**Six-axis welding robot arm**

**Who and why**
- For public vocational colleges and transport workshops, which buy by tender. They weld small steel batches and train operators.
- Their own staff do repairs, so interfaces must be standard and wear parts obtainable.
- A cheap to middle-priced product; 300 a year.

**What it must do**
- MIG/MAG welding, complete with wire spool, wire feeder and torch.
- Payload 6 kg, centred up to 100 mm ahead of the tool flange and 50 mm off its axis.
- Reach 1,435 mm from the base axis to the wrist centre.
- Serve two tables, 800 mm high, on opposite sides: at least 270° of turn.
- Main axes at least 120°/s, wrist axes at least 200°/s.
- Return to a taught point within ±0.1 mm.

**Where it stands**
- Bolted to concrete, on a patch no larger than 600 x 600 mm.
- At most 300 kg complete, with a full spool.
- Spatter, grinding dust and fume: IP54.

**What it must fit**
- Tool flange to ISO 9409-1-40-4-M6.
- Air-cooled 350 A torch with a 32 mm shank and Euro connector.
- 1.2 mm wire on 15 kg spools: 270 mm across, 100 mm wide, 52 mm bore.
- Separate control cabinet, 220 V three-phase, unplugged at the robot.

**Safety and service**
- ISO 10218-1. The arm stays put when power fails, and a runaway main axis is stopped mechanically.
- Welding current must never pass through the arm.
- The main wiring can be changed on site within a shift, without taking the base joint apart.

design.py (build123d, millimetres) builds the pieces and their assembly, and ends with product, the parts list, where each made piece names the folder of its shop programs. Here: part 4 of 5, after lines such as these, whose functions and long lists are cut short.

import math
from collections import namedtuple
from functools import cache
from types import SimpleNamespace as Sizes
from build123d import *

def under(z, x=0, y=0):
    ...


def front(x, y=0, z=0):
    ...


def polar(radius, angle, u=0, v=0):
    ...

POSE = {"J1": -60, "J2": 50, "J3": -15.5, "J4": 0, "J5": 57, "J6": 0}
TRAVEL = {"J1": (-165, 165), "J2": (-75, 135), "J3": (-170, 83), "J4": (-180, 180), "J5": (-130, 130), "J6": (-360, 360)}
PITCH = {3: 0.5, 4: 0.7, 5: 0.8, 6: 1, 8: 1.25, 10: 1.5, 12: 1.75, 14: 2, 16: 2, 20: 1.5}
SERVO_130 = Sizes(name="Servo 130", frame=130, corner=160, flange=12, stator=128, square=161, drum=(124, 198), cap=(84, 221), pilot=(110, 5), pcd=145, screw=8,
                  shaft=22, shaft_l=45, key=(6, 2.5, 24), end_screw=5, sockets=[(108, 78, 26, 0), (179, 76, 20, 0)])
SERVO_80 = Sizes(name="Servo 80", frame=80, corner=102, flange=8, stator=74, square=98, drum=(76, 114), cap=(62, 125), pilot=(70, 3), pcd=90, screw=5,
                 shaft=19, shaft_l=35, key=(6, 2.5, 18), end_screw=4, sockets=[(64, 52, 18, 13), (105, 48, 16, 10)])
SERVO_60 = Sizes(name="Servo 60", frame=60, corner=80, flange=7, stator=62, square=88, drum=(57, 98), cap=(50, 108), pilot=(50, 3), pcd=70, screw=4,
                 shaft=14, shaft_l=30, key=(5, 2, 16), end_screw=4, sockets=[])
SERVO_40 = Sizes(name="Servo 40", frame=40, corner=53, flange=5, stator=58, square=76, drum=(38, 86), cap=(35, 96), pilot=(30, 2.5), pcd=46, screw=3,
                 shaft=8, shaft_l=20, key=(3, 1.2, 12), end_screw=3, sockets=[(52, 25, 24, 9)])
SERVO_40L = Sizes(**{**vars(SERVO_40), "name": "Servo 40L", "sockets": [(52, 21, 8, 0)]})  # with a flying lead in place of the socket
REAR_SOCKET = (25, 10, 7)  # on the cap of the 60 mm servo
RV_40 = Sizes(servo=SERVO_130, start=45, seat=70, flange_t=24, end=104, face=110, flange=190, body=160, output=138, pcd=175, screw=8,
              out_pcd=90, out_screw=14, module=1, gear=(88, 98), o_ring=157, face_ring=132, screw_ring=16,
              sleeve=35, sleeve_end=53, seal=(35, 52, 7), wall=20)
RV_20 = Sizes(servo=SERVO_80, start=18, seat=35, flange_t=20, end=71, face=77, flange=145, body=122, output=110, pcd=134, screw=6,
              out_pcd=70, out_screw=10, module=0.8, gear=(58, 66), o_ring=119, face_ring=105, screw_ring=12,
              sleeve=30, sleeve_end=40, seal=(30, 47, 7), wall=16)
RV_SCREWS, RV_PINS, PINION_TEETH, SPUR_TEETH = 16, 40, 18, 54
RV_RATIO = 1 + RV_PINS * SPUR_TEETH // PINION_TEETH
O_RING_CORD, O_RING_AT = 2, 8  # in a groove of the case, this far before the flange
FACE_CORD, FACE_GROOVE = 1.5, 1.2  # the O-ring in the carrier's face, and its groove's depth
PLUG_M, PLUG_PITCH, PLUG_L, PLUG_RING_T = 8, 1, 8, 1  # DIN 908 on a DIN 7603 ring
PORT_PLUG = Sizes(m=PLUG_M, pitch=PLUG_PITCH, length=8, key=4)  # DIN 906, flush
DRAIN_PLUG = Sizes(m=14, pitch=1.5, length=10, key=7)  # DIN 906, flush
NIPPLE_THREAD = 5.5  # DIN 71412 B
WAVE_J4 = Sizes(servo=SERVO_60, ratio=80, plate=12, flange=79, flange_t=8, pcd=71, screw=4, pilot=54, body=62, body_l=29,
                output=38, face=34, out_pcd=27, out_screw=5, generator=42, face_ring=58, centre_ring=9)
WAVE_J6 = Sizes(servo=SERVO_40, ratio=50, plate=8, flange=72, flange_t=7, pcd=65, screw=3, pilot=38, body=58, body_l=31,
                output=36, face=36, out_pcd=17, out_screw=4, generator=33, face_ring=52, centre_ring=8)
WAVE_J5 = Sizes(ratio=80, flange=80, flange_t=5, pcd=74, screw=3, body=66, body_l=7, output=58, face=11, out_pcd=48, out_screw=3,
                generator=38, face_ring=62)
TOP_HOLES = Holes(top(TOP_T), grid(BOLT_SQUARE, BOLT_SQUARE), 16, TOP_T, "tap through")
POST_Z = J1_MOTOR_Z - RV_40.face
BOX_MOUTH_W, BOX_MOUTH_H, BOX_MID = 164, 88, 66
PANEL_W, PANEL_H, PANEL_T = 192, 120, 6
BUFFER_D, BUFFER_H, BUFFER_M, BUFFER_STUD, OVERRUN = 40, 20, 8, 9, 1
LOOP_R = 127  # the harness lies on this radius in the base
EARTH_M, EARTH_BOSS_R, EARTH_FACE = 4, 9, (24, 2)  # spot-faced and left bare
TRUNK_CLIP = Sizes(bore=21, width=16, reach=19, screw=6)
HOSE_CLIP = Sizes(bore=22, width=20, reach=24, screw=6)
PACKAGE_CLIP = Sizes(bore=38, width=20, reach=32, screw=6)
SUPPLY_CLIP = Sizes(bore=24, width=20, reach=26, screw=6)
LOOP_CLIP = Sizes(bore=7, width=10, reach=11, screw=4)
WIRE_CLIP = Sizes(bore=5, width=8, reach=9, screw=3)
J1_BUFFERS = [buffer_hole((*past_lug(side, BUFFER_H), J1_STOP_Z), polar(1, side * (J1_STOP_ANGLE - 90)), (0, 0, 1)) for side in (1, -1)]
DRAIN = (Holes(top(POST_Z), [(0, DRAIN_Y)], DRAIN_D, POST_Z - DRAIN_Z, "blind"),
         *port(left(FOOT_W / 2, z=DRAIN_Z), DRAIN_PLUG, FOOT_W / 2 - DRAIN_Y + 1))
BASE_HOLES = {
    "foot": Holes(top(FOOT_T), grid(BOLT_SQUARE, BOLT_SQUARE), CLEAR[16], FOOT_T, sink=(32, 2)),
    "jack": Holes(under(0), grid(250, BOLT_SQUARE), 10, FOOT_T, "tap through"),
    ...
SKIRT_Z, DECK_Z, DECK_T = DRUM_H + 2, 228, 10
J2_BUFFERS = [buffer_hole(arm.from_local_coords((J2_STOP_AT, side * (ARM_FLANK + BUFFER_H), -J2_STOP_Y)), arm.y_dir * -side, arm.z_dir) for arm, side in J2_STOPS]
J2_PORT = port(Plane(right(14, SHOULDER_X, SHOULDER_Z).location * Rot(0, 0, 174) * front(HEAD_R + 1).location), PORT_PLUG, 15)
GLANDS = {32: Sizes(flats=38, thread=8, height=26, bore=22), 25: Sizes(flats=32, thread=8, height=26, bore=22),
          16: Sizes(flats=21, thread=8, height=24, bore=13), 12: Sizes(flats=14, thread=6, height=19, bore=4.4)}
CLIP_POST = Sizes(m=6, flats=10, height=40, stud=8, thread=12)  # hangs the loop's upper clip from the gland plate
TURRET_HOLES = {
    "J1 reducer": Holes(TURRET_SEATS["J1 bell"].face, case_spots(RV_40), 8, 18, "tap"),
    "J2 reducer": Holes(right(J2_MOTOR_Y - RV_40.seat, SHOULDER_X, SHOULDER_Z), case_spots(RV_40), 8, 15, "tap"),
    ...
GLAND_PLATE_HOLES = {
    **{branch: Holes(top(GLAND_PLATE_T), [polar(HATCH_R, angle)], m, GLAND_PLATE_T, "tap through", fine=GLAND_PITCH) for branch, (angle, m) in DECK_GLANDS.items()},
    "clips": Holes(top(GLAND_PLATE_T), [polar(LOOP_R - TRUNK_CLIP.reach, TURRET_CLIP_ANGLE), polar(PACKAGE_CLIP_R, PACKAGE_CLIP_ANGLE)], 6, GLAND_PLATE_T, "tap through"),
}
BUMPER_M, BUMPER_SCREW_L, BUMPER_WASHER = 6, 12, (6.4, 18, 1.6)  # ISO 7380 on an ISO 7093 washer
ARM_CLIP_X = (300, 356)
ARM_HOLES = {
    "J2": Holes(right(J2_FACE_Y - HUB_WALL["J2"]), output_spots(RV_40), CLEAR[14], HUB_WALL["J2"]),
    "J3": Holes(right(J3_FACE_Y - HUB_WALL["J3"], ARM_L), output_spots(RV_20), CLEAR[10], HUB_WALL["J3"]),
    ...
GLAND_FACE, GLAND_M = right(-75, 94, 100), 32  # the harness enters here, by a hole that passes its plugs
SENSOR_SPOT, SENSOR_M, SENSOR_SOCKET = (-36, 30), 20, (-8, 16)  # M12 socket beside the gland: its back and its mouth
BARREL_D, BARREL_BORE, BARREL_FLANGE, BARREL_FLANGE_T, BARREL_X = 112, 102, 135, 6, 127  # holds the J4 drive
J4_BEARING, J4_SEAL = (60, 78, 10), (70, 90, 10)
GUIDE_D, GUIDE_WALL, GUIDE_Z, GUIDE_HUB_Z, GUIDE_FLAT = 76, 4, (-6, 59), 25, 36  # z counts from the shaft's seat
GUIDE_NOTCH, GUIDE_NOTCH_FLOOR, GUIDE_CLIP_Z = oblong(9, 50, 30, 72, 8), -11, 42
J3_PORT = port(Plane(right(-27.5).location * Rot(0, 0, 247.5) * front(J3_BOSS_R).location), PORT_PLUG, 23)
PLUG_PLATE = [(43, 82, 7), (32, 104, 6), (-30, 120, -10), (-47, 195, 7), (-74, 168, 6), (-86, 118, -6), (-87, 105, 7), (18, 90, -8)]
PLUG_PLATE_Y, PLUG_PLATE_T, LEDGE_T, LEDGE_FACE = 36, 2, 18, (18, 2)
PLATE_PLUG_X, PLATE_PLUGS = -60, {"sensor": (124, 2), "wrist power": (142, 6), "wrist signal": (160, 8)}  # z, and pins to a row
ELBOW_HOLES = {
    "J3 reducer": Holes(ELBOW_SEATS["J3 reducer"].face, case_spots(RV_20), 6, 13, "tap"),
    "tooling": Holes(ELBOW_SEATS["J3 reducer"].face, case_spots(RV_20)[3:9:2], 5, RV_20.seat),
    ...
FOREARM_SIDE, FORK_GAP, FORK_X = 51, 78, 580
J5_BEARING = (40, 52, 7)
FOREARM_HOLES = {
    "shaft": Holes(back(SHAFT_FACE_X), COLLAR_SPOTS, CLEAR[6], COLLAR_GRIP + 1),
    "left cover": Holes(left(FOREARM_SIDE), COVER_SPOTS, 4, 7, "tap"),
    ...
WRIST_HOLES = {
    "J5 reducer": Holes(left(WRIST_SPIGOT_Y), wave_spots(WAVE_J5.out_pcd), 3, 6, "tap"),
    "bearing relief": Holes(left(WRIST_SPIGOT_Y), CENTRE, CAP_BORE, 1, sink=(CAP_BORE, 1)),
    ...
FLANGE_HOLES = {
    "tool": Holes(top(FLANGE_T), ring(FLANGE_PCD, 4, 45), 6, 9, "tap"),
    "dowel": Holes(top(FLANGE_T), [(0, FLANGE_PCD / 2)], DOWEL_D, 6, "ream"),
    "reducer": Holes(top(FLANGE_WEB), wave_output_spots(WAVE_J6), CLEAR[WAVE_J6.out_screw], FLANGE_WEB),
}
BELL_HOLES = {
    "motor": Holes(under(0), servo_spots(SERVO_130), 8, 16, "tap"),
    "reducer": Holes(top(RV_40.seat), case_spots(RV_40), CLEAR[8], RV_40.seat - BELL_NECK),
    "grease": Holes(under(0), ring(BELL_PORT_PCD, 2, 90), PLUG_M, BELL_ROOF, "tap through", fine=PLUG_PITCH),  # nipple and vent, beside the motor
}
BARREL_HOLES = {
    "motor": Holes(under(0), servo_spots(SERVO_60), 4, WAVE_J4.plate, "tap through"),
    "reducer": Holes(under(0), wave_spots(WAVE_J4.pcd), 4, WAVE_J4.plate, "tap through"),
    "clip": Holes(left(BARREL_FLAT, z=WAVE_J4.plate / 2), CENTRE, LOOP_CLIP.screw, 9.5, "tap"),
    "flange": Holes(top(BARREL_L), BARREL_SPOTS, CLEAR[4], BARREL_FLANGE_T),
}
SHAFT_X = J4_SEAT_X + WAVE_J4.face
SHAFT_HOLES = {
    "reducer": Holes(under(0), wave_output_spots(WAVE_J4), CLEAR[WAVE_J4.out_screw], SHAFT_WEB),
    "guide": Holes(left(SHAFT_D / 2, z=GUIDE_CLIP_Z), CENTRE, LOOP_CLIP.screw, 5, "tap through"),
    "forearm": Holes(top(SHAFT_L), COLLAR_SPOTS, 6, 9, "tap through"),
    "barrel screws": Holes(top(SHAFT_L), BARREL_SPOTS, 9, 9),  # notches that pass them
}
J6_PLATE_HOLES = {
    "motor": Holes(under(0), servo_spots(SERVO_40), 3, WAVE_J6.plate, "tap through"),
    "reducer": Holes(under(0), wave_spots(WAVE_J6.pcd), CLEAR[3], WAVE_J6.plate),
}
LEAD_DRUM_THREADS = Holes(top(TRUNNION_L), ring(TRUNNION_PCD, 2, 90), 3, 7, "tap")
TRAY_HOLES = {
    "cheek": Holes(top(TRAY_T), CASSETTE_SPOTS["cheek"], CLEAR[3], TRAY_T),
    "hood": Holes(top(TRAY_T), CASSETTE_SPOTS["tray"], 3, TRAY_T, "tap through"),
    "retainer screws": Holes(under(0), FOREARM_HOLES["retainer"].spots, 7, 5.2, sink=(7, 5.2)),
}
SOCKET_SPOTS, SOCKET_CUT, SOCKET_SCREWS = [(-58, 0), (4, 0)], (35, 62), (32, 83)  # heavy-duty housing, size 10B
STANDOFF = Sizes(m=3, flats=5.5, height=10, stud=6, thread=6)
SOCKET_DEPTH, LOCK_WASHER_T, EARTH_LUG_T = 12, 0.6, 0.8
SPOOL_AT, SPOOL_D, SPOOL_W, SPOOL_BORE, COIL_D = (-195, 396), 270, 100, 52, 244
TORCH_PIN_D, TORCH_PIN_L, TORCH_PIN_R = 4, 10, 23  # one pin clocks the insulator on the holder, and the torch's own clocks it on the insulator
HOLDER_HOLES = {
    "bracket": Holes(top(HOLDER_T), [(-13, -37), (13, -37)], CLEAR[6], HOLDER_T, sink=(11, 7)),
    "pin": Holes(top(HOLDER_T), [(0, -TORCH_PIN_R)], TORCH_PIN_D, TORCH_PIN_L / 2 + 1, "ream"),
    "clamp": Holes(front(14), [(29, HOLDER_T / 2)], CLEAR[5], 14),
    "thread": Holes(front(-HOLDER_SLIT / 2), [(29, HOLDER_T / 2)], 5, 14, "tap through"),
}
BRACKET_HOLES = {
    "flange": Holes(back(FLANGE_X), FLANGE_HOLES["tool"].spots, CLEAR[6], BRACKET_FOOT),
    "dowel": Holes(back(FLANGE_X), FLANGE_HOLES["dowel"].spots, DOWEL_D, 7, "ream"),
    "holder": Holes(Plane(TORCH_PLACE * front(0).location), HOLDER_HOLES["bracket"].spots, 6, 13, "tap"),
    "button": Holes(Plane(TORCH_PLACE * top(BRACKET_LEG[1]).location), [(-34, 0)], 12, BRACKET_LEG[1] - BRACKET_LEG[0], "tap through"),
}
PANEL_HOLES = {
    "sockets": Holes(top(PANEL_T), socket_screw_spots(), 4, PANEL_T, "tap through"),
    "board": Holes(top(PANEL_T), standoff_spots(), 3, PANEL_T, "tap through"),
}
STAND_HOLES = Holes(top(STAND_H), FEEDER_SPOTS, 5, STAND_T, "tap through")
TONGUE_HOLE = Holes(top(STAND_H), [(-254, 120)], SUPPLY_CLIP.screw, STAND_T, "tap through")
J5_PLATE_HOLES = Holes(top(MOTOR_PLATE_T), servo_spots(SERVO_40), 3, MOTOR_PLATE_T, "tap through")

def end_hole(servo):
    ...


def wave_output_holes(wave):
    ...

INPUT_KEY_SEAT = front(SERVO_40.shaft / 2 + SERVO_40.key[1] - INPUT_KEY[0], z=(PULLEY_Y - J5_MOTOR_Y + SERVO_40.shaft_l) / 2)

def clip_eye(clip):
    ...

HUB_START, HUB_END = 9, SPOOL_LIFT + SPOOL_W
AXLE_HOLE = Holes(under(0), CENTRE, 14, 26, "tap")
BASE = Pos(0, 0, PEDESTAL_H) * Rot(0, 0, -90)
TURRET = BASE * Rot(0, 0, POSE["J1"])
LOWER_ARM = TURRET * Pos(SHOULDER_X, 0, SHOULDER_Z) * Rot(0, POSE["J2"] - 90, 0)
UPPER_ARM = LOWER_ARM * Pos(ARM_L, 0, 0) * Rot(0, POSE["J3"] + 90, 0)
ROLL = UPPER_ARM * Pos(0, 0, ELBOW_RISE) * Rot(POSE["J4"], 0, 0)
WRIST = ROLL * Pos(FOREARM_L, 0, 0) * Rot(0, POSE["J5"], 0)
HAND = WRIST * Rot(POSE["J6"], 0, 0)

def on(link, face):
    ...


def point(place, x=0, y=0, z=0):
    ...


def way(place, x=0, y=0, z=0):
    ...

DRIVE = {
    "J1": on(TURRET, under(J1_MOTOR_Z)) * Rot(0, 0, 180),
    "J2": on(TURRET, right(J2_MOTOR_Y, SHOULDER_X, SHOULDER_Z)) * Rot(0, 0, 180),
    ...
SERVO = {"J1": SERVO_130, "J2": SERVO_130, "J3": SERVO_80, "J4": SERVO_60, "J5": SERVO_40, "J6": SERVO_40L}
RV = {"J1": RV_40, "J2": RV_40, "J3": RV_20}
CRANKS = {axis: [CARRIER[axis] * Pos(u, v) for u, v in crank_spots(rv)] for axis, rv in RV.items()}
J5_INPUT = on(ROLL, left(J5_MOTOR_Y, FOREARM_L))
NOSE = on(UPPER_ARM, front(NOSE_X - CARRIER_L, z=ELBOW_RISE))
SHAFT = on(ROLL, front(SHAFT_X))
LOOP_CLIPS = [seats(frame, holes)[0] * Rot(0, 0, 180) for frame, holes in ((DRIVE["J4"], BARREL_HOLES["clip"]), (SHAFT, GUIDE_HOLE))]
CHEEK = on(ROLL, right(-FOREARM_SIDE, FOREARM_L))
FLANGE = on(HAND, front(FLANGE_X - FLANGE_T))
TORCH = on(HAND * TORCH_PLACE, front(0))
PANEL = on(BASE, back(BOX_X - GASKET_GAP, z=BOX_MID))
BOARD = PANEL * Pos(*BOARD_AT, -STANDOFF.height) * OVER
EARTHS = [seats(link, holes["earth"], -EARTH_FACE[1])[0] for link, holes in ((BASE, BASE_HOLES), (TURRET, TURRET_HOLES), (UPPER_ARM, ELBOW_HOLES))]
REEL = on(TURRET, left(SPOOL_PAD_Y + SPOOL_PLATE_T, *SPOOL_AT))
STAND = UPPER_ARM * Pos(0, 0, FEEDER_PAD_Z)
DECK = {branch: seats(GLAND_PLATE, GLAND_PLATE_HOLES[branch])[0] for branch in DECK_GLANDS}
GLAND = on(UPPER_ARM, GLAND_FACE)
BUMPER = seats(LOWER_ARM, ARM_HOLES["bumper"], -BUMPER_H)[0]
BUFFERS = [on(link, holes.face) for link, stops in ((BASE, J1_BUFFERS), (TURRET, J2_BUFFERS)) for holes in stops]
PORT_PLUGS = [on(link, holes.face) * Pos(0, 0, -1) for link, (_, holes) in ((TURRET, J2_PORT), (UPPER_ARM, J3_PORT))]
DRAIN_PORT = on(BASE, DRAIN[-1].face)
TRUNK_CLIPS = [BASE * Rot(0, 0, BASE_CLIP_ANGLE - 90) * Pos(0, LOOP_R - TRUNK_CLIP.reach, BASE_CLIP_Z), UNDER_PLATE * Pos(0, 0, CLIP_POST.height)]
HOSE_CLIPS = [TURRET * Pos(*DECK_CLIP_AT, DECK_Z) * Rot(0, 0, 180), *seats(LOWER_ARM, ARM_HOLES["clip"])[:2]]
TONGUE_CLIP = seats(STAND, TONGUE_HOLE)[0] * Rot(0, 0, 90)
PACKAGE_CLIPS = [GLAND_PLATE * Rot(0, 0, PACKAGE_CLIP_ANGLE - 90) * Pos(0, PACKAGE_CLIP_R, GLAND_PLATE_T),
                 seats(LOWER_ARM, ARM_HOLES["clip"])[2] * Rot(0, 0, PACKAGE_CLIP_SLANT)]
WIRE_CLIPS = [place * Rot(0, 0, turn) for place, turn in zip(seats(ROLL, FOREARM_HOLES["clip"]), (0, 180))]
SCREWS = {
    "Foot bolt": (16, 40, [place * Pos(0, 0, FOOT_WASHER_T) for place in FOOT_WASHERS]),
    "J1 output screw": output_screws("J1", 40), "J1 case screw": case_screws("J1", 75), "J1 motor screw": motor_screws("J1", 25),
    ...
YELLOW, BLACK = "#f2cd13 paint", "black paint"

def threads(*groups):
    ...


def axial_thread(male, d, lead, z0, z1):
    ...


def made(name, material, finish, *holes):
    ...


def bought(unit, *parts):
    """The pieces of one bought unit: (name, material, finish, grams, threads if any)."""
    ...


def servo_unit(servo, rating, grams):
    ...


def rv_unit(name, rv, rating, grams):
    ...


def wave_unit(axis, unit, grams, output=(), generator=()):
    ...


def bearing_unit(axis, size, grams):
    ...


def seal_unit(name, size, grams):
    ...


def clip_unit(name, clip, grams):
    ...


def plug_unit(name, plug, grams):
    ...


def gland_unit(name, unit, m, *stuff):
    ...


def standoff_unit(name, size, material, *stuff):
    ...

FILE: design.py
def parts_list():
    steel, iron, cast, bar = "mild steel S235", "ductile iron", "aluminium A356", "aluminium 6061-T6"
    return {
        **made("Floor plate", steel, "dark grey paint"),
        **made("Column", steel, BLACK),
        **made("Gusset", steel, BLACK),
        **made("Top plate", steel, BLACK, TOP_HOLES),
        **made("Base", iron, YELLOW, *BASE_HOLES.values(), *DRAIN, *J1_BUFFERS),
        **made("Connector gasket", "rubber NBR", "black rubber"),
        **made("Connector plate", steel, "zinc steel", *PANEL_HOLES.values()),
        **made("Battery board", "FR4", "green plastic"),
        **made("Turret", iron, YELLOW, *TURRET_HOLES.values(), *J2_BUFFERS, *J2_PORT),
        **made("Hatch gasket", "rubber NBR", "black rubber"),
        **made("Gland plate", steel, YELLOW, *GLAND_PLATE_HOLES.values()),
        **made("Motor bell", bar, "aluminium", *BELL_HOLES.values()),
        **made("Large pinion", "case-hardening steel 16MnCr5", "ground steel"),
        **made("Small pinion", "case-hardening steel 16MnCr5", "ground steel"),
        **made("Lower arm", iron, YELLOW, *ARM_HOLES.values()),
        **made("Bumper", "TPU", "#e8c21a plastic"),  # 95 Shore A
        **made("Elbow housing", cast, YELLOW, *ELBOW_HOLES.values(), *J3_PORT),
        **made("Plug plate", steel, "zinc steel"),
        **made("Elbow gasket", "rubber NBR", "black rubber"),
        **made("Elbow cover", cast, YELLOW),
        **made("J4 barrel", bar, "aluminium", *BARREL_HOLES.values()),
        **made("Bearing carrier", bar, "aluminium"),
        **made("J4 shaft", "steel C45", "blackened steel", *SHAFT_HOLES.values()),
        **made("Guide drum", "acetal (POM)", "white plastic"),
        **made("Forearm", cast, YELLOW, *FOREARM_HOLES.values()),
        **made("Side gasket", "foam", "black rubber"),  # closed-cell nitrile
        **made("Side cover", cast, YELLOW),
        **made("J5 motor plate", steel, "zinc steel", J5_PLATE_HOLES),
        **made("Bearing retainer", steel, "zinc steel"),
        **made("Wrist body", cast, YELLOW, *WRIST_HOLES.values()),
        **made("Trunnion", "steel C45", "blackened steel", LEAD_DRUM_THREADS),
        **made("Lead drum", "acetal (POM)", "white plastic"),
        **made("Cassette tray", "acetal (POM)", "white plastic", *TRAY_HOLES.values()),
        **made("Cassette hood", "acetal (POM)", "white plastic"),
        **made("Input cap", bar, "aluminium"),
        **made("J6 motor plate", bar, YELLOW, *J6_PLATE_HOLES.values()),
        **made("Tool flange", "steel C45", "nickel", *FLANGE_HOLES.values()),
        **made("Spool bracket", steel, BLACK),
        **made("Feeder bracket", "structural steel S355", BLACK, STAND_HOLES, TONGUE_HOLE),
        **made("Torch bracket", bar, "aluminium", *BRACKET_HOLES.values()),
        **made("Torch holder", bar, "aluminium", *HOLDER_HOLES.values()),
        **made("Torch insulator", "phenolic laminate", "#b9a77c plastic"),
        **servo_unit(SERVO_130, "1.5 kW, 4.8 N m", 8200),
        **servo_unit(SERVO_80, "750 W, 2.4 N m", 2900),
        **servo_unit(SERVO_60, "200 W, 0.64 N m", 1300),
        **servo_unit(SERVO_40, "100 W, 0.32 N m", 600),
        **servo_unit(SERVO_40L, "100 W, 0.32 N m, flying lead", 600),
        **rv_unit("RV40", RV_40, 412, 9300),
        **rv_unit("RV20", RV_20, 167, 4700),
        **wave_unit("J4", "high-torque cup unit 17, 80 to 1, 29 N m", (420, 130, 130), [wave_output_holes(WAVE_J4)]),
        **wave_unit("J5", "open flat unit 17, wave generator on an 8 mm shaft, 80 to 1, 15 N m", (130, 190, 105), generator=[end_hole(SERVO_40)]),
        **wave_unit("J6", "high-torque cup unit 14, 50 to 1, 7 N m", (350, 110, 60), [wave_output_holes(WAVE_J6)]),
        **bearing_unit("J4", J4_BEARING, 104),
        **bearing_unit("J5", J5_BEARING, 34),
        **bought("ball bearing 698-2RS, 8 x 19 x 6", *[(f"Input bearing {side} ring", "bearing steel", "ground steel", 3.6) for side in ("outer", "inner")]),
        **seal_unit("Large pinion seal", RV_40.seal, 18),
        **seal_unit("Small pinion seal", RV_20.seal, 16),
        **seal_unit("J4 seal", J4_SEAL, 50),
        "RV40 O ring": {"bought": f"ORING {RV_40.o_ring}x{O_RING_CORD}"},
        "RV20 O ring": {"bought": f"ORING {RV_20.o_ring}x{O_RING_CORD}"},
        "RV40 face ring": {"bought": f"ORING {RV_40.face_ring}x{FACE_CORD}"},
        "RV20 face ring": {"bought": f"ORING {RV_20.face_ring}x{FACE_CORD}"},
        "RV40 screw ring": {"bought": f"ORING {RV_40.screw_ring}x{FACE_CORD}"},
        "RV20 screw ring": {"bought": f"ORING {RV_20.screw_ring}x{FACE_CORD}"},
        **{f"{axis} face ring": {"bought": f"ORING {wave.face_ring}x{FACE_CORD}"} for axis, wave in (("J4", WAVE_J4), ("J5", WAVE_J5), ("J6", WAVE_J6))},
        **{f"{axis} centre ring": {"bought": f"ORING {wave.centre_ring}x{FACE_CORD}"} for axis, wave in (("J4", WAVE_J4), ("J6", WAVE_J6))},
        **bought("parallel key DIN 6885 A 3 x 3 x 6", ("Pulley key", "steel", "bright steel", 0.4)),
        "Foot washer": {"bought": "ISO7089 M16", "finish": "blackened steel"},
        **bought("hubless timing pulley HTD 3M, 30 teeth, 9 mm belt, stepped bore 8 with keyway to order", ("Pulley", "aluminium 6061", "aluminium", 20)),
        "Belt": {"bought": "timing belt HTD 3M, 9 wide, endless, 510 long, 170 teeth", "material": "rubber", "finish": "black rubber", "grams": 10, "flexible": True},
        **bought("large plain washer ISO 7093 6.4 x 18 x 1.6", ("Bumper washer", "steel", YELLOW, 2.8)),
        "Bumper screw": {"bought": f"ISO7380 M{BUMPER_M}x{BUMPER_SCREW_L}", "finish": YELLOW},
        **bought("polyurethane stop buffer 40 x 20, 95 Shore A, on a steel plate with stud M8",
                 ("Stop buffer", "polyurethane", "black plastic", 52, axial_thread(True, BUFFER_M, PITCH[BUFFER_M], 0, -BUFFER_STUD))),
        **bought("grease nipple M8x1, DIN 71412 B, 45 degrees", ("Grease nipple", "steel", "zinc steel", 6.9, axial_thread(True, PLUG_M, PLUG_PITCH, 0, -NIPPLE_THREAD))),
        **plug_unit("Port plug", PORT_PLUG, 2.5),
        **plug_unit("Drain plug", DRAIN_PLUG, 9.4),
        **bought("screw plug DIN908 M8x1, steel, hexagon socket 4", ("Grease plug", "steel", "zinc steel", 5, axial_thread(True, PLUG_M, PLUG_PITCH, 0, -PLUG_L))),
        **bought("flat sealing ring DIN 7603 8 x 11.5 x 1, copper, for M8", ("Plug ring", "copper", "copper", 0.4)),
        **bought("flat sealing ring DIN 7603 5 x 9 x 1, copper, for M5", ("Large pinion ring", "copper", "copper", 0.4)),
        **bought("flat sealing ring DIN 7603 4 x 8 x 1, copper, for M4", ("Small pinion ring", "copper", "copper", 0.3)),
        **bought("self-adhesive felt strip 6 x 3, greased", ("Skirt seal", "felt", "grey felt", 5)),
        **bought("self-adhesive UHMW-PE glide sheet 0.5, cut to an arc", ("Floor liner", "UHMW-PE", "white plastic", 13)),
        "Wall liner": {"bought": "self-adhesive UHMW-PE glide tape 138 x 0.5", "material": "UHMW-PE", "finish": "white plastic", "grams": 44, "flexible": True},
        "Barrel liner": {"bought": "self-adhesive UHMW-PE glide tape 94 x 0.5", "material": "UHMW-PE", "finish": "white plastic", "grams": 13, "flexible": True},
        **clip_unit("Trunk clip", TRUNK_CLIP, 20),
        **clip_unit("Hose clip", HOSE_CLIP, 26),
        **clip_unit("Package clip", PACKAGE_CLIP, 42),
        **clip_unit("Supply clip", SUPPLY_CLIP, 28),
        **clip_unit("Wire clip", WIRE_CLIP, 3),
        **clip_unit("Loop clip", LOOP_CLIP, 5),
        **gland_unit("Conduit gland", "conduit gland M25 x 1.5, IP66", 25, "PA6", "black plastic", 14),
        **gland_unit("Elbow gland", "conduit gland M32 x 1.5 with swivel thread, IP66", GLAND_M, "PA6", "black plastic", 24),
        **gland_unit("Motor gland", "conduit gland M16 x 1.5, IP66", 16, "PA6", "black plastic", 6),
        **gland_unit("Encoder gland", "brass cable gland M12 x 1.5, cable 3 to 6.5 mm, IP68", 12, "brass", "nickel", 14),
        **bought("M12 panel socket with leads, 4 poles, A-coded, rear thread M20 x 1.5",
                 ("Sensor socket", "brass", "nickel", 30, axial_thread(True, SENSOR_M, PITCH[SENSOR_M], 0, SENSOR_SOCKET[0]))),
        **bought("heavy-duty panel socket, size 10B, 42 poles and earth, 250 V 10 A, with coding pins", ("Panel socket", "aluminium", "grey paint", 170)),
        **standoff_unit("Standoff", STANDOFF, "brass", "brass", 2.2),
        **standoff_unit("Clip post", CLIP_POST, "steel", "zinc steel", 26),
        **bought("wedge anchor M16 with nut and washer", ("Anchor", "steel", "zinc steel", 115)),
        **bought("serrated lock washer DIN 6798 A 4.3", ("Earth lock washer", "steel", "zinc steel", 0.15)),
        "Dowel": {"bought": "ISO2338 6x12"},
        "Torch pin": {"bought": f"ISO2338 {TORCH_PIN_D}x{TORCH_PIN_L}"},
        **bought("wire spool holder with friction brake hub, clear guard and insulated conduit inlet", ("Spool axle", "steel", "zinc steel", 700, threads(AXLE_HOLE)),
                 ("Inlet stay", "steel", "zinc steel", 310), ("Inlet bush", "PA6", "black plastic", 3.5), ("Wire inlet", "brass", "brass", 50),
                 ("Spool guard", "PC", "clear", 360), ("Spool hub", "PA6", "black plastic", 240, axial_thread(True, 48, 3, HUB_END - 2, HUB_END + 18))),
        **bought("spool hub nut M48 x 3", ("Spool nut", "PA6", "black plastic", 40, axial_thread(False, 48, 3, 0, 16))),
        **bought("welding wire ER70S-6, 1.2 mm, 15 kg on a 270 mm spool", ("Spool", "PS", "#33323a plastic", 700), ("Wire coil", "steel", "copper", 15000)),
        **bought("enclosed four-roll robot wire feeder, 24 V 80 W, with insulated drive, gas valve and Euro connector", ("Feeder case", "steel", BLACK, 6200),
                 ("Feeder door", "steel", "#6b6868 paint", 300), ("Feeder latch", "zinc", "chrome", 15), ("Feeder button", "ABS", "#e0454a plastic", 10),
                 ("Feeder knob", "ABS", "#5a6080 plastic", 10)),
        **bought("wire inch push button M12", ("Inch button", "ABS", "#c8324a plastic", 20, axial_thread(True, 12, PITCH[12], 0, -16))),
        **bought("air-cooled robot MIG torch, 350 A, with shock sensor", ("Shock sensor", "aluminium", "chrome", 650), ("Sensor boot", "rubber", "black rubber", 40),
                 ("Torch nut", "brass", "brass", 160), ("Torch neck", "copper", "black plastic", 220), ("Gas diffuser", "brass", "brass", 60),
                 ("Contact tip", "copper", "copper", 15), ("Gas nozzle", "copper", "copper", 55)),
        **{job: {"bought": f"ISO4762 M{m}x{length}", "finish": YELLOW if job in PAINTED_SCREWS else "blackened steel"} for job, (m, length, _) in SCREWS.items()},
    }


PAINTED_SCREWS = ("Collar screw", "Side cover screw", "Elbow cover screw", "J3 case screw", "Gland plate screw")


def each(*names):
    """Copies by name: a screw's job gives all of its screws, "Gusset-1-4" a run, and a bare name the first copy."""
    found = []
    for name in names:
        piece, *numbers = name.split("-")
        first, last = (int(numbers[0]), int(numbers[-1])) if numbers else (1, len(SCREWS[piece][2]) if piece in SCREWS else 1)
        found += [f"{piece}-{k}" for k in range(first, last + 1)]
    return found


def motor(axis, *sections):
    number = 2 if axis == "J2" else 1
    return [f"{SERVO[axis].name} {section}-{number}" for section in sections or ("stator", "brake", "encoder")]


def rv_copies(axis):
    size, kind, n = {"J1": ("RV40", "Large", 1), "J2": ("RV40", "Large", 2), "J3": ("RV20", "Small", 1)}[axis]
    return Sizes(case=f"{size} case-{n}", carrier=f"{size} carrier-{n}", cranks=each(f"{size} crank gear-{2 * n - 1}-{2 * n}"), o_ring=f"{size} O ring-{n}",
                 face_ring=f"{size} face ring-{n}", pinion=f"{kind} pinion-{n}", screw=f"{kind} pinion screw-{n}", seal=f"{kind} pinion seal-{n}",
                 ring=f"{kind} pinion ring-{n}")


def wave_copies(axis):
    return each(f"{axis} reducer housing", f"{axis} reducer output", f"{axis} wave generator")


FEEDER_SET = each("Feeder case", "Feeder door", "Feeder latch", "Feeder button", "Feeder knob")
TORCH_SET = each("Shock sensor", "Sensor boot", "Torch nut", "Torch neck", "Gas diffuser", "Contact tip", "Gas nozzle")


# ================================================================ what moves
def bodies():
    moving = {
        "base": each("Floor plate", "Base"),
        "turret": each("Turret", "Motor bell", "RV40 case-1-2", "RV40 O ring-1-2", "Large pinion seal-1-2", "J1 case screw", "J2 case screw", "J1 motor screw",
                       "J2 motor screw", "Trunk clip-2", "Hose clip", "Clip screw-2-3", "Conduit gland", "Motor gland-1-2", "Encoder gland-1-2", "Spool bracket",
                       "Spool bracket screw", "Spool axle", "Spool guard", "Inlet stay", "Inlet bush", "Wire inlet", "Axle screw", "Package clip-1", "Package screw-1",
                       "Grease plug-5", "Plug ring-5", "Grease nipple", "Port plug-1", "Stop buffer-3-4", "Earth screw-2", "Earth lock washer-2", "Hatch gasket",
                       "Gland plate", "Gland plate screw", "Clip post") + motor("J1") + motor("J2"),
        "lower arm": each("Lower arm", "RV40 carrier-2", "RV20 carrier", "J2 output screw", "J3 output screw", "Grease plug-1-4", "Bumper", "Bumper washer",
                          "Bumper screw", "Hose clip-2-3", "Clip screw-4-5", "Package clip-2", "Package screw-2", "RV40 face ring-2", "RV20 face ring",
                          "Plug ring-1-4", "RV40 screw ring-7-12", "RV20 screw ring-1-6"),
        "elbow": each("Elbow housing", "Elbow gasket", "Elbow cover", "Elbow cover screw", "RV20 case", "RV20 O ring", "Small pinion seal", "J3 case screw",
                      "J3 motor screw", "J4 barrel", "Bearing carrier", "Barrel screw", "J4 reducer housing", "J4 face ring", "J4 case screw", "J4 motor screw",
                      "J4 bearing outer ring", "J4 seal", "Barrel liner", "Elbow gland", "Sensor socket", "Feeder bracket", "Feeder bracket screw", "Feeder screw",
                      "Port plug-2", "Plug plate", "Plug plate screw", "Earth screw-3", "Earth lock washer-3", "Loop clip-1", "Loop clip screw", "Supply clip",
                      "Clip screw-6") + motor("J3") + motor("J4") + FEEDER_SET,
        "forearm": each("Forearm", "J4 shaft", "J4 reducer output", "J4 output screw", "J4 bearing inner ring", "Collar screw", "Side gasket-1-2", "Side cover-1-2",
                        "Guide drum", "Side cover screw", "J5 motor plate", "J5 motor screw", "Motor plate screw", "J5 reducer housing", "J5 case screw", "Belt",
                        "J5 bearing outer ring", "Bearing retainer", "Retainer screw", "Wire clip-1-2", "Wire clip screw", "J4 centre ring", "J5 face ring",
                        "Input cap", "Input bearing outer ring-2", "Loop clip-2", "Guide drum screw", "Cassette tray", "Cassette hood", "Cassette screw",
                        "Hood screw") + motor("J5"),
        "wrist": each("Wrist body", "J5 reducer output", "J5 output screw", "Trunnion", "Trunnion screw", "J5 bearing inner ring", "J6 motor plate",
                      "J6 motor screw", "J6 reducer housing", "J6 face ring", "J6 case screw", "Input bearing outer ring-1", "Lead drum",
                      "Lead drum screw") + motor("J6"),
        "hand": each("Tool flange", "J6 reducer output", "J6 output screw", "Dowel", "Torch bracket", "Torch bracket screw", "Inch button", "Torch holder",
                     "Holder screw", "Clamp screw", "Torch insulator", "Torch pin", "J6 centre ring") + TORCH_SET,
        "J4 rotor": motor("J4", "rotor") + each("J4 wave generator", "J4 generator screw"),
        "J5 rotor": motor("J5", "rotor") + each("Pulley-1", "Pulley screw-1"),
        "J5 input": each("J5 wave generator", "Input bearing inner ring-1-2", "Pulley key", "Pulley-2", "Pulley screw-2"),
        "J6 rotor": motor("J6", "rotor") + each("J6 wave generator", "J6 generator screw"),
        "spool": each("Spool hub", "Spool", "Wire coil", "Spool nut"),
    }
    for axis in RV:
        unit = rv_copies(axis)
        moving[f"{axis} rotor"] = motor(axis, "rotor") + [unit.pinion, unit.ring, unit.screw]
        moving.update({f"{axis} crank {k}": [crank] for k, crank in enumerate(unit.cranks, 1)})
    return moving


LINKS = ["base", "turret", "lower arm", "elbow", "forearm", "wrist", "hand"]
AXES = {
    "J1": (point(BASE, z=POST_Z + 30), way(BASE, z=1)), "J2": (point(LOWER_ARM, y=-35), way(LOWER_ARM, y=1)),
    "J3": (point(UPPER_ARM, y=-60), way(UPPER_ARM, y=1)), "J4": (point(SHAFT), way(ROLL, x=1)),
    "J5": (point(WRIST), way(WRIST, y=1)), "J6": (point(FLANGE), way(HAND, x=1)),
}
MOTOR_LINK = {"J1": "turret", "J2": "turret", "J3": "elbow", "J4": "elbow", "J5": "forearm", "J6": "wrist"}
# N m at the joint, rated and peak: the reducer's ratings, which the motor times the ratio exceeds on every axis.
TORQUE = {"J1": (412, 1029), "J2": (412, 1029), "J3": (167, 412), "J4": (29, 56), "J5": (15, 29), "J6": (7, 23)}


def hinge(name, link, at, axis):
    return {"name": name, "type": "hinge", "on": link, "moves": name, "at": at, "axis": axis}


def from_pose(ranges):
    return {axis: [end - POSE[axis] for end in ends] for axis, ends in ranges.items()}


def joints():
    found = []
    for k, (axis, (at, along)) in enumerate(AXES.items()):
        found.append({**hinge(axis, LINKS[k], at, along), "moves": LINKS[k + 1], "range": from_pose(TRAVEL)[axis]})
    for axis, (_, along) in AXES.items():
        found.append(hinge(f"{axis} rotor", MOTOR_LINK[axis], point(DRIVE[axis]), along))
        for k, place in enumerate(CRANKS.get(axis, ()), 1):
            found.append(hinge(f"{axis} crank {k}", "base" if axis == "J1" else "lower arm", point(place, z=RV[axis].seat), along))
    found.append(hinge("J5 input", "forearm", point(J5_INPUT), AXES["J5"][1]))
    found.append({**hinge("spool", "turret", point(REEL, z=SPOOL_W / 2), way(REEL, z=1)), "holds_by": each("Spool hub", "Spool axle")})
    return found


def couples():
    found = []
    for axis in RV:
        unit, sense = rv_copies(axis), -1 if axis == "J2" else 1  # at J2 the carrier turns, at J1 and J3 the case
        for k, crank in enumerate(unit.cranks, 1):
            found.append({"follows": f"{axis} crank {k}", "drive": axis, "ratio": sense * RV_PINS, "between": [crank, unit.case if sense > 0 else unit.carrier],
                          "unit": True})
        found.append({"follows": f"{axis} rotor", "drive": f"{axis} crank 1", "ratio": -RV_RATIO / RV_PINS, "between": [unit.pinion, unit.cranks[0]]})
    for axis, follower, wave in (("J4", "J4 rotor", WAVE_J4), ("J5", "J5 input", WAVE_J5), ("J6", "J6 rotor", WAVE_J6)):
        found.append({"follows": follower, "drive": axis, "ratio": -wave.ratio, "between": wave_copies(axis)[:0:-1], "unit": True})
    return found + [{"follows": "J5 rotor", "drive": "J5 input", "between": each("Pulley-1-2"), "belt": "Belt-1"}]


def joins():
    welds = [("Column-1", "Floor plate-1"), ("Top plate-1", "Column-1")]  # MAG fillet welds
    welds += [(gusset, other) for gusset in each("Gusset-1-4") for other in ("Column-1", "Floor plate-1")]
    pressed = [("Large pinion seal-1", "Motor bell"), ("Large pinion seal-2", "Turret"), ("Small pinion seal", "Elbow housing"), ("J4 seal", "Bearing carrier"),
               ("J4 bearing outer ring", "Bearing carrier"),
               ("Dowel", "Tool flange"), ("Torch pin", "Torch holder")]  # m6 in H7 and shut in; drawn without their 0.008 of oversize
    clamped = [("Torch insulator", "Torch holder"), ("Shock sensor", "Torch insulator")]  # the holder squeezes the thin insulator onto the torch
    glued = [(strip, "Base") for strip in ("Skirt seal", "Floor liner", "Wall liner")] + [("Barrel liner", "J4 barrel")]
    kinds = {"weld": welds, "press": pressed, "clamp": clamped, "glue": glued}
    return [[*each(*pair), kind] for kind, pairs in kinds.items() for pair in pairs]


def show():
    def move(seconds, *angles, **how):
        return {"move": dict(zip(AXES, angles)), "seconds": seconds, **how}

    seam = [(5.9, -6, 10.2, 0, -4.2, 5.9), (12.3, -10.3, 17.4, 0, -7.1, 12.3), (19.2, -13.2, 22, 0, -8.8, 19.2), (26.5, -14.5, 24.3, 0, -9.8, 26.5)]
    return [*[move(0.6, *angles, steady=True) for angles in seam], move(0.5, 27, -21, 20, 0, 1, 27), move(1.5, 60, -40, -25, 55, -85, 90),
            move(1.5, 0, -10, 0, 0, 10, 0), move(0.5, 0, 0, 0, 0, 0, 0)]


# ================================================================ order of assembly
def put(names, place=None, travel=60):
    """A step that brings copies in along the place's z; a negative travel brings them from the other side."""
    names = [names] if isinstance(names, str) else names
    step = {"put": [copy for name in names for copy in ([name] if name.startswith("@") else each(name))]}
    return {**step, "from": way(place, z=math.copysign(1, travel)), "travel": abs(travel)} if place else step


def fasten(name):
    job, number = each(name)[0].split("-")
    m, length, places = SCREWS[job]
    return put(name, places[int(number) - 1], length + 150)


def bench(name, place, travel, *steps):
    """Builds a group aside, and brings it in."""
    return [{"group": name, "steps": list(steps)}, put("@" + name, place, travel)]


def plug(numbers, place, travel=60):
    return [put(f"Plug ring-{numbers}", place, travel), put(f"Grease plug-{numbers}", place, travel)]


def fit_reducer(axis):
    unit = rv_copies(axis)
    return bench(f"{axis} reducer", DRIVE[axis], 120, put([unit.case, unit.carrier, *unit.cranks]), put(unit.o_ring, DRIVE[axis], -40),
                 put(unit.face_ring, DRIVE[axis]))


def fit_motor(axis):
    """The motor goes in with its pinion; a 400 mm bit reaches its screws along the relieved corners."""
    unit = rv_copies(axis)
    return [*bench(f"{axis} motor", DRIVE[axis], -460, put(whole_motor(axis)), put(unit.pinion, DRIVE[axis]), put(unit.ring, DRIVE[axis]), fasten(unit.screw)),
            fasten(f"{axis} motor screw")]


def whole_motor(axis):
    return motor(axis) + motor(axis, "rotor")


def fit_wave_drive(axis):
    return [put(whole_motor(axis), DRIVE[axis], -60), fasten(f"{axis} motor screw"),
            *bench(f"{axis} reducer", DRIVE[axis], 140, put(wave_copies(axis)), put(f"{axis} face ring", DRIVE[axis], -30)),
            fasten(f"{axis} generator screw"), put(f"{axis} centre ring", DRIVE[axis], 140)]


def bearing(name, number=1):
    return [f"{name} bearing {side} ring-{number}" for side in ("outer", "inner")]

def order():
    up, outward = Pos(), [on(Rot(0, 0, 90 * k), front(0)) for k in range(4)]
    steps = [put("Floor plate"), put("Column", up), *[put(f"Gusset-{k}", place, 170) for k, place in enumerate(outward, 1)], put("Top plate", up), put("Anchor-1-8", up)]
    turret = bench("turret", up, 120, put("Turret"),
                   *bench("J1 drive", up, -300, put("Motor bell"), put("Large pinion seal-1", up), *fit_reducer("J1")), fasten("J1 case screw"),
                   put("Grease nipple", up, 30), *plug(5, up), put("Port plug-1", PORT_PLUGS[0], 30), *[put(f"Stop buffer-{k}", BUFFERS[k - 1], 30) for k in (3, 4)])
    steps += bench("base", up, 60, put("Base"), put("Drain plug", DRAIN_PORT, 30), *[put(f"Stop buffer-{k}", BUFFERS[k - 1], 30) for k in (1, 2)],
                   put("Floor liner", up, 180), put("Wall liner", up, 180), put("RV40 screw ring-1-6", up), put("Skirt seal", up), *turret, fasten("J1 output screw"))
    steps += [{**put(f"{piece}-{k}"), "path": [[0, 0, 45], way(BASE, 2 * u, 2 * v)]}
              for k, (u, v) in enumerate(BASE_HOLES["foot"].spots, 1) for piece in ("Foot washer", "Foot bolt")]
    steps += [put("Large pinion seal-2", DRIVE["J2"], -100), *fit_reducer("J2"), fasten("J2 case screw"), *fit_motor("J2")]
    steps += bench("lower arm", DRIVE["J2"], 140, put("Lower arm"), *[put(piece, BUMPER) for piece in ("Bumper", "Bumper washer", "Bumper screw")],
                   put(["RV40 screw ring-7-12", "RV20 screw ring-1-6"], BUMPER))
    steps += [fasten("J2 output screw"), *plug("1-2", DRIVE["J2"]), *fit_motor("J1")]
    # The finished wrist harness is led through the shaft's window and clipped to the drum; its other plugs leave by the barrel's window as the shaft goes in.
    shaft = bench("J4 shaft", NOSE, 120, put("J4 shaft"), *bench("J4 support", NOSE, -120, put("Bearing carrier"), put(bearing("J4"), NOSE), put("J4 seal", NOSE)),
                  put("Guide drum", NOSE, -80), put("Loop clip-2", LOOP_CLIPS[1], 40), fasten("Guide drum screw"))
    steps += bench("elbow", DRIVE["J3"], -120, put("Elbow housing"), put("Port plug-2", PORT_PLUGS[1], 30), put("Small pinion seal", DRIVE["J3"]),
                   *fit_reducer("J3"), fasten("J3 case screw"), *fit_motor("J3"), put("Sensor socket", GLAND),
                   *bench("J4 drive", NOSE, 280, put("J4 barrel"), put("Barrel liner", NOSE, 120), *fit_wave_drive("J4"), fasten("J4 case screw"), *shaft,
                          fasten("J4 output screw"), put("Loop clip-1", LOOP_CLIPS[0], 30), fasten("Loop clip screw")),
                   fasten("Barrel screw"), put("Plug plate", DRIVE["J3"], -100), fasten("Plug plate screw"))
    steps += [fasten("J3 output screw"), *plug("3-4", DRIVE["J3"]), put("Earth lock washer-1-2", up, 220), put("Earth lock washer-3", EARTHS[2]), put("Hatch gasket", up, 30)]
    # The main harness comes from the bench on its gland plate, with all plugs on and tested. Its tail goes down the hatch and out through the box,
    # and a long driver reaches the base's clip and both earth screws while the plate is held aside. A spare goes in the same way, with J1 left whole.
    made_up, lowered = bench("main harness", up, 30, put("Gland plate"), put("Clip post", up, -30), put(["Conduit gland", "Motor gland-1-2", "Encoder gland-1-2"], up, 40),
                             put("Trunk clip-2", up, -30), fasten("Clip screw-2"))
    steps += [made_up, put("Trunk clip-1", up, 220), fasten("Clip screw-1"), fasten("Earth screw-1-2"), lowered, fasten("Gland plate screw"),
              put("Elbow gland", GLAND), fasten("Earth screw-3"), put("Forearm", NOSE), fasten("Collar screw"),
              put("Wrist body", FLANGE, 140), *bench("J5 reducer", J5_INPUT, 60, put(wave_copies("J5")), put(bearing("Input", 1), J5_INPUT, -30)),
              fasten("J5 output screw"), put("J5 face ring", J5_INPUT), *bench("input cap", J5_INPUT, 60, put("Input cap"), put(bearing("Input", 2), J5_INPUT, -30)),
              put("Pulley key", on(J5_INPUT, INPUT_KEY_SEAT), 50), fasten("J5 case screw"),
              put(bearing("J5"), CHEEK), put("Bearing retainer", CHEEK), fasten("Retainer screw"), put("Trunnion", CHEEK), fasten("Trunnion screw")]
    # The J6 motor's lead goes ahead of it, and out through the trunnion.
    steps += [*bench("J6 drive", FLANGE, 120, put("J6 motor plate"), *fit_wave_drive("J6")), fasten("J6 case screw"),
              *bench("tool flange", FLANGE, 60, put("Tool flange"), put("Dowel", FLANGE)), fasten("J6 output screw")]
    steps += bench("J5 motor", J5_INPUT, 130, put("J5 motor plate"), put(whole_motor("J5"), J5_INPUT, -60), fasten("J5 motor screw"))
    steps += bench("belt drive", J5_INPUT, 60, put("Pulley-1-2"), {**put("Belt"), "in_place": "wound"})
    steps += [fasten("Pulley screw"), fasten("Motor plate screw"),
              put("Hose clip-1", up, 40), put("Clip screw-3", up), put("Hose clip-2-3", HOSE_CLIPS[1]), fasten("Clip screw-4-5"),
              put("Wire clip-1-2", CHEEK), fasten("Wire clip screw"), put("Cassette tray", CHEEK), put("Lead drum", CHEEK), fasten("Lead drum screw"),
              put("Cassette hood", CHEEK), fasten("Cassette screw"), fasten("Hood screw"), put("Connector gasket", PANEL)]
    steps += bench("connector plate", PANEL, 60, put("Connector plate"), put("Panel socket-1-2", PANEL), fasten("Socket screw"),
                   put("Standoff-1-4", BOARD), put("Battery board", BOARD), fasten("Board screw"))
    steps += [fasten("Connector plate screw"), put("Elbow gasket", DRIVE["J3"], -80), put("Elbow cover", DRIVE["J3"], -80), fasten("Elbow cover screw"),
              put("Side gasket-1", J5_INPUT), put("Side cover-1", J5_INPUT), fasten("Side cover screw-1-7"),
              put("Side gasket-2", CHEEK), put("Side cover-2", CHEEK), fasten("Side cover screw-8-14")]
    steps += bench("spool holder", REEL, 200, put("Spool bracket"), put(["Spool axle", "Spool guard", "Inlet stay", "Inlet bush", "Wire inlet", "Spool hub"], REEL),
                   fasten("Axle screw"))
    return steps + [fasten("Spool bracket screw"), put(["Spool", "Wire coil"], REEL, 150), put("Spool nut", REEL),
                    put("Feeder bracket", STAND), fasten("Feeder bracket screw"), put(FEEDER_SET, STAND), fasten("Feeder screw"),
                    put("Torch bracket", FLANGE), fasten("Torch bracket screw"), put("Inch button", on(HAND, BRACKET_HOLES["button"].face), -80),
                    put("Torch holder", TORCH), fasten("Holder screw"), put("Torch pin", TORCH), put("Torch insulator", TORCH),
                    put(TORCH_SET, TORCH, 80), fasten("Clamp screw"),
                    put("Package clip-1", up, 30), fasten("Package screw-1"), put("Package clip-2", PACKAGE_CLIPS[1]), fasten("Package screw-2"),
                    put("Supply clip", TONGUE_CLIP), fasten("Clip screw-6")]


# ================================================================ wiring
# The cabinet holds the main switch and fuses, the six drives, the 24 V supply and the stop circuit, which removes torque and brake current. It is left out.
#   220 V three-phase, one drive for each motor, by the power socket on the base: J1 and J2 7.5 A, J3 4.4 A, J4 1.6 A, J5 and J6 1.1 A.
#   24 V from the brake relays, by the same socket: J1 and J2 0.9 A, J3 0.5 A, J4 to J6 0.3 A.
#   5 V, 0.1 A for each encoder, and its data pair, from its drive by the signal socket.
#   3.6 V, 0.3 mA from the battery board keeps the encoders' turn counts, through a third pair of each encoder cable.
#   Each screen has its own pin in every plug, and is earthed at its drive.
#   Base, turret and elbow each have an earth wire and screw; the sockets' earth terminals bond their housings and the connector plate.
#   24 V, 20 mA from the stop circuit, by the signal socket and the M12 socket on the elbow, for the shock sensor's contact and the inch button.
#   These three wires go from the feeder to the torch inside the torch's Bowden hose.
#   Welding current (350 A), gas and the feeder's 24 V come from the welding set by its own hose package.
#   The live wire meets no earthed metal: plastic spool and hub, inlet bush, plastic conduit, insulated feeder drive and torch insulator.
PHASES = {"J1": ("AWG16 flex", 7.5), "J2": ("AWG16 flex", 7.5), "J3": ("AWG20 flex", 4.4), "J4": ("AWG24 PTFE", 1.6), "J5": ("AWG24 PTFE", 1.1),
          "J6": ("AWG24 PTFE", 1.1)}
BRAKE_AMPS = {"J1": 0.9, "J2": 0.9, "J3": 0.5, "J4": 0.3, "J5": 0.3, "J6": 0.3}
ENCODER_CORES = (("5V", "red", 0.1), ("0V", "black", 0.1), ("SD+", "blue", 0.02), ("SD-", "violet", 0.02))
PLUGGED = {"after": "Wire clip screw-1"}  # once the arm stands
BEYOND_GLAND = {**PLUGGED, "fitted_in_place": True}  # pinned at the bench, once its gland is threaded on; it passes every casting whole
BATTERY_CORES = (("BAT+", "orange", 0.001), ("BAT-", "grey", 0.001))
TORCH_CORES = (("+24V", "brown", 0.02), ("shock", "white", 0.02), ("inch", "blue", 0.02), ("sensor screen", "green", 0))


def power_wires(axis):
    size, amps = PHASES[axis]
    return [*[(f"{axis} {phase}", f"{size} 600 V {colour}", amps) for phase, colour in zip("UVW", ("red", "white", "black"))],
            ("PE", f"{size} green-yellow", 0), *[(f"{axis} brake{pole}", f"AWG24 PTFE 600 V {colour}", BRAKE_AMPS[axis]) for pole, colour in (("+", "brown"), ("-", "blue"))]]


def encoder_cores(axis):
    """Three twisted pairs, and the screen's drain wire."""
    return [*[(f"{axis} {net}", colour, amps) for net, colour, amps in ENCODER_CORES], (f"{axis} screen", "green", 0), *BATTERY_CORES]


def cable(kind, d, start, end, cores, first=0, last=0):
    """first, last: how many pins come before this cable's, at its start and at its end."""
    return {"kind": kind, "d": d, "from": start, "to": end,
            "cores": [[net, str(first + n), str(last + n), colour, amps] for n, (net, colour, amps) in enumerate(cores, 1)]}


def plug_end(axis, socket, plug):
    servo = SERVO[axis]
    face = front(servo.sockets[socket][1], z=-servo.sockets[socket][0]) if servo.sockets else under(-servo.cap[1] - REAR_SOCKET[2])
    place, section = on(DRIVE[axis], face), "stator" if servo.sockets and socket == 0 else "encoder"
    return {"on": motor(axis, section)[0], "by": plug, "at": point(place), "out": way(place, z=1), "row": way(place, x=1)}


def panel_end(number, count):
    """The contacts on the back of a panel socket, seven to a row."""
    place = PANEL * Pos(*SOCKET_SPOTS[number - 1], PANEL_T - SOCKET_DEPTH)
    pins = {str(k + 1): point(place, 4.5 * (k // 7 - 2.5), 5 * (k % 7 - 3)) for k in range(count)}
    return {"on": f"Panel socket-{number}", "by": "solder", "at": point(place), "out": way(place, z=-1), "row": way(place, y=1), "pins": pins}


def clip_hold(copy, place, clip):
    return {"by": copy, "at": point(place, *clip_eye(clip)), "along": way(place, x=1)}


def round_j1(*spots):
    """Points in the base's chamber: (angle, radius, height)."""
    return [point(BASE, *polar(r, angle), z) for angle, r, z in spots]


def route(link, *spots):
    return [point(link, *spot) for spot in spots]


def plate_end(pair, sense, mate):
    """One half of a latched plug pair in the elbow's plug plate."""
    z, pins = PLATE_PLUGS[pair]
    return {"on": "Plug plate-1", "by": f"Micro-Fit 2x{pins}", "mates": f"{mate}.{pair}", "at": point(UPPER_ARM, PLATE_PLUG_X, PLUG_PLATE_Y + 5, z),
            "out": way(UPPER_ARM, y=sense), "row": way(UPPER_ARM, x=1), **PLUGGED}


def earth_end(number, angle):
    place = EARTHS[number - 1]
    return {"on": f"Earth screw-{number}", "by": f"ring M{EARTH_M}", "at": point(place, z=LOCK_WASHER_T), "out": way(place, *polar(1, angle)), "row": way(place, z=1),
            "after": f"Earth screw-{number}"}


def under_deck(angle):
    return {"at": point(TURRET, *polar(LOOP_R, angle), SKIRT_Z), "along": way(TURRET, *polar(1, angle - 90))}


def main_harness():
    wires = [["PE", f"power.{37 + k}", f"{link} earth.1", "1.5 mm2 flex green-yellow"] for k, link in enumerate(("base", "turret", "elbow"))]
    cables = [cable("3x0.14 screened robot cable", 3.4, "jackets", "sensor", TORCH_CORES, 42)]
    wires += [[net, f"signal.{30 + n}", f"jackets.{42 + n}", f"AWG26 PTFE {colour}", amps] for n, (net, colour, amps) in enumerate(TORCH_CORES, 1)]
    for k, axis in enumerate(SERVO):
        power, signal, first, first_signal = (f"{axis} power", f"{axis} encoder", 0, 0) if axis in RV else ("J4", "J4", 0, 7) if axis == "J4" \
            else ("wrist power", "wrist signal", 6 * (k - 4), 7 * (k - 4))
        wires += [[net, f"power.{6 * k + n}", f"{power}.{first + n}", size, amps] for n, (net, size, amps) in enumerate(power_wires(axis), 1)]
        wires += [[net, f"signal.{5 * k + n}" if n <= 5 else f"battery.{2 * k + n - 5}", f"jackets.{7 * k + n}", f"AWG26 PTFE {colour}", amps]
                  for n, (net, colour, amps) in enumerate(encoder_cores(axis), 1)]
        cables.append(cable("3x2x0.14 screened robot cable", GLANDS[12].bore, "jackets", signal, encoder_cores(axis), 7 * k, first_signal))
    glands = dict(zip(DECK, ("Conduit gland-1", "Encoder gland-1", "Motor gland-1", "Motor gland-2", "Encoder gland-2")))
    on_plate = [{"at": point(UPPER_ARM, x, PLUG_PLATE_Y + PLUG_PLATE_T + 7.5, PLUG_PLATE[1][1]), "along": way(UPPER_ARM, x=-1)} for x in (20, 4, -18, -34)]
    return {
        "name": "Main", "after": "Encoder gland-1", "wires": wires, "cables": cables,
        "ends": {"power": panel_end(1, 39), "signal": panel_end(2, 34), "battery": {"board": "Battery board-1", "ref": "J1"},
                 "jackets": {"by": "strip", "at": point(BASE, -199.5, 42, BOX_MID - 18), "along": way(BASE, 1, 0, -0.2)},
                 "base earth": earth_end(1, 180), "turret earth": earth_end(2, 135), "elbow earth": earth_end(3, -20),
                 **{f"{axis} {job}": {**plug_end(axis, socket, plug), "keyed": f"insert turned to position {k}", **BEYOND_GLAND}  # the M23s with conduit adapters
                    for k, axis in enumerate(("J1", "J2"), 1) for socket, (job, plug) in enumerate((("power", "M23 6"), ("encoder", "M17 7")))},
                 "J3 power": {**plug_end("J3", 0, "Mini-Fit 2x3"), **BEYOND_GLAND}, "J3 encoder": {**plug_end("J3", 1, "Micro-Fit 2x4"), **BEYOND_GLAND},
                 "J4": {**plug_end("J4", 0, "Micro-Fit 2x7"), **BEYOND_GLAND},
                 **{pair: {**plate_end(pair, 1, "Socket leads" if pair == "sensor" else "Wrist"), **BEYOND_GLAND} for pair in PLATE_PLUGS}},
        "holds": {"box": {"at": point(BASE, -170, 42, BOX_MID - 24), "along": way(BASE, 1, 0, -0.2)},
                  "base": {**clip_hold("Trunk clip-1", TRUNK_CLIPS[0], TRUNK_CLIP), "after": "Trunk clip-1"},
                  "skirt": {**clip_hold("Trunk clip-2", TRUNK_CLIPS[1], TRUNK_CLIP), "after": "Trunk clip-2"},
                  "arm fork": under_deck(220), "J1 fork": under_deck(201), "J2 fork": under_deck(170),
                  **{f"{branch} gland": {"by": glands[branch], "at": point(place, z=8), "along": way(place, z=1)} for branch, place in DECK.items()},
                  **{f"hose {k}": {**clip_hold(f"Hose clip-{k}", place, HOSE_CLIP), "after": f"Hose clip-{k}"} for k, place in enumerate(HOSE_CLIPS, 1)},
                  "gland": {"by": "Elbow gland-1", "at": point(GLAND, z=10), "along": way(GLAND, z=1), "after": "Elbow gland-1"},
                  "tie 1": {"tie": "Plug plate-1", **on_plate[0], **PLUGGED}, "J4 fork": on_plate[1],
                  "tie 2": {"tie": "Plug plate-1", **on_plate[2], **PLUGGED}, "elbow": on_plate[3]},
        "runs": [["power", 110, "box"], ["power", 200, "base earth"], ["signal", 105, "jackets"], ["battery", 160, "jackets"], ["jackets", 30, "box"],
                 {"via": ["box", 72, "base"], "cover": "sleeve"},
                 {"via": ["base", 800, *round_j1((215, 130, 34), (246, 132, 33), (277, 132, 33), (308, 134, 35), (329, 136, 57), (337, 136, 102), (329, 136, 147),
                                                 (308, 134, 169), (272, 132, 172), (238, 132, 172), (205, 130, 173)), "skirt"], "cover": "sleeve"},
                 {"via": ["skirt", 38, "arm fork", 42, "J1 fork", 68, "J2 fork"], "cover": "sleeve"},
                 ["arm fork", 92, "arm gland"], ["J1 fork", 92, "J1 encoder gland"], ["J1 fork", 120, "J1 power gland"],
                 ["J2 fork", 92, "J2 power gland"], ["J2 fork", 120, "J2 encoder gland"], ["J2 fork", 190, *route(TURRET, (-100, 62, 178), (-98, 58, 206), (-106, -12, 210)), "turret earth"],
                 {"via": ["J1 power gland", 275, *route(TURRET, (-128, 62, 305), (-175, 78, 330), (-208, 42, 328), (-185, 5, 323)), "J1 power"], "cover": "conduit 10"},
                 ["J1 encoder gland", 225, *route(TURRET, (-142, -14, 295), (-185, -24, 345), (-175, -6, 388)), "J1 encoder"],
                 {"via": ["J2 power gland", 280, *route(TURRET, (-92, 70, 350), (-55, 100, 425), (-15, 142, 445)), "J2 power"], "cover": "conduit 10"},
                 ["J2 encoder gland", 315, *route(TURRET, (-70, 94, 335), (-35, 120, 395), (-18, 180, 420), (8, 217, 441)), "J2 encoder"],
                 {"via": ["arm gland", 290, *route(TURRET, (-113, -42, 300), (-95, -88, 348), (-72, -134, 300), (-51, -136, 258)), "hose 1"], "cover": "conduit 17"},
                 {"via": ["hose 1", 600, *route(TURRET, (100, -148, 275), (200, -155, 360), (320, -155, 520)), "hose 2"], "cover": "conduit 17"},
                 {"via": ["hose 2", ARM_CLIP_X[1] - ARM_CLIP_X[0], "hose 3"], "cover": "conduit 17"},
                 {"via": ["hose 3", 640, *route(LOWER_ARM, (450, -165, -5), (530, -260, -20), (630, -310, -40), (705, -230, -55)), "gland"], "cover": "conduit 17"},
                 {"via": ["gland", 180, *route(UPPER_ARM, (90, -20, 96), (72, 25, 100)), "tie 1", 16, "J4 fork", 22, "tie 2", 16, "elbow"], "cover": "braid"},
                 ["J4 fork", 122, *route(UPPER_ARM, (-22, 44, 118), (-31, 28, 132), (-26, 8, 139)), "J4"],
                 ["J4 fork", 90, "elbow earth"],
                 ["elbow", 100, *route(UPPER_ARM, (-68, 52, 84)), "J3 power"],
                 ["elbow", 135, *route(UPPER_ARM, (-66, 60, 102), (-72, 85, 85)), "J3 encoder"],
                 *[["elbow", length, *route(UPPER_ARM, (-64, 58, 106), (-70, rise, (PLATE_PLUGS[pair][0] + 106) / 2)), pair]
                   for pair, length, rise in (("sensor", 140, 94), ("wrist power", 115, 78), ("wrist signal", 160, 96))]],
    }


J6_PLUGS = {"J6 power": (3, 15), "J6 encoder": (4, 5)}  # pins to a row, and depth in the mouth; both pass the trunnion's bore and the tray's slot
J4_LOOP_LEG = 112  # degrees of each leg of the U with J4 at zero; each end of J4 takes 90 of them


def wrist_cable(axis, start, end, first=0, last=0):
    return cable("3x2x0.08 screened robot cable", 3, start, end, encoder_cores(axis), first, last)


def j6_ends(sense, mate):
    """The J6 motor's plug pairs lie in the forearm's mouth, under the right side cover."""
    return {pair: {"on": "Forearm-1", "by": f"Micro-Fit 2x{pins}", "mates": f"{mate}.{pair}", "at": point(ROLL, 515, depth - FOREARM_SIDE, 22), "out": way(ROLL, x=sense),
                   "row": way(ROLL, z=1), **PLUGGED} for pair, (pins, depth) in J6_PLUGS.items()}


def j4_loop():
    """The U round the J4 axis, from the barrel's clip to the drum's: its length, and its way."""
    rear, fore = (x + LOOP_CLIP.reach for x in (BARREL_X + WAVE_J4.plate / 2, SHAFT_X + GUIDE_CLIP_Z))
    r, bend = (BARREL_BORE + GUIDE_D) / 4, (fore - rear) / 2
    leg = [J4_LOOP_LEG * k / 3 for k in (1, 2)]
    turn = [(x, J4_LOOP_LEG + math.degrees(ahead / r)) for x, ahead in (polar(bend, angle, rear + bend) for angle in range(180, -1, -30))]
    spots = [(rear, angle) for angle in leg] + turn + [(fore, angle) for angle in leg[::-1]]
    return round(2 * r * math.radians(J4_LOOP_LEG) + math.pi * bend), *route(ROLL, *[(x, *polar(r, 90 + angle)) for x, angle in spots])


def wrist_harness():
    clips = {name: {**clip_hold(f"{piece}-{k}", places[k - 1], clip), "after": f"{piece}-{k}"}
             for piece, places, clip, names in (("Loop clip", LOOP_CLIPS, LOOP_CLIP, ("barrel", "drum")), ("Wire clip", WIRE_CLIPS, WIRE_CLIP, ("J5 clip", "J6 clip")))
             for k, name in enumerate(names, 1)}
    return {
        "name": "Wrist", "after": "Guide drum-1", "cables": [wrist_cable("J5", "wrist signal", "J5", last=7), wrist_cable("J6", "wrist signal", "J6 encoder", first=7)],
        "wires": [[net, f"wrist power.{6 * k + n}", f"{end}.{n}", size, amps] for k, (axis, end) in enumerate((("J5", "J5"), ("J6", "J6 power")))
                  for n, (net, size, amps) in enumerate(power_wires(axis), 1)],
        "ends": {**{pair: plate_end(pair, -1, "Main") for pair in ("wrist power", "wrist signal")},
                 "J5": {**plug_end("J5", 0, "Micro-Fit 2x7"), **PLUGGED}, **j6_ends(-1, "J6 lead")},
        "holds": {"fork": {"at": point(UPPER_ARM, 5, 22, 172), "along": way(UPPER_ARM, 1, 0.3, 0.1)}, **clips, "neck": {"at": point(ROLL, 370), "along": way(ROLL, x=1)}},
        "runs": [{"via": ["fork", 156, *route(UPPER_ARM, (55, 27, 178), (118, 26, 185)), "barrel", *j4_loop(), "drum",
                          230, *route(ROLL, (220, 29, 24), (215, 20, 2), (232, 2, -5), (270, 0, 0)), "neck"], "cover": "sleeve"},
                 *[{"via": via, "cover": "twisted"} for via in (
                     ["wrist power", 105, *route(UPPER_ARM, (-42, 4, 152)), "fork"], ["wrist signal", 105, *route(UPPER_ARM, (-40, 2, 168)), "fork"],
                     ["neck", 128, *route(ROLL, (408, -8, -14), (434, -34, -26)), "J5 clip", 115, *route(ROLL, (495, -46, -22), (512, -26, -12)), "J5"],
                     ["neck", 128, *route(ROLL, (408, -8, 14), (434, -34, 26)), "J6 clip"], ["J6 clip", 50, "J6 power"], ["J6 clip", 46, "J6 encoder"])]],
    }
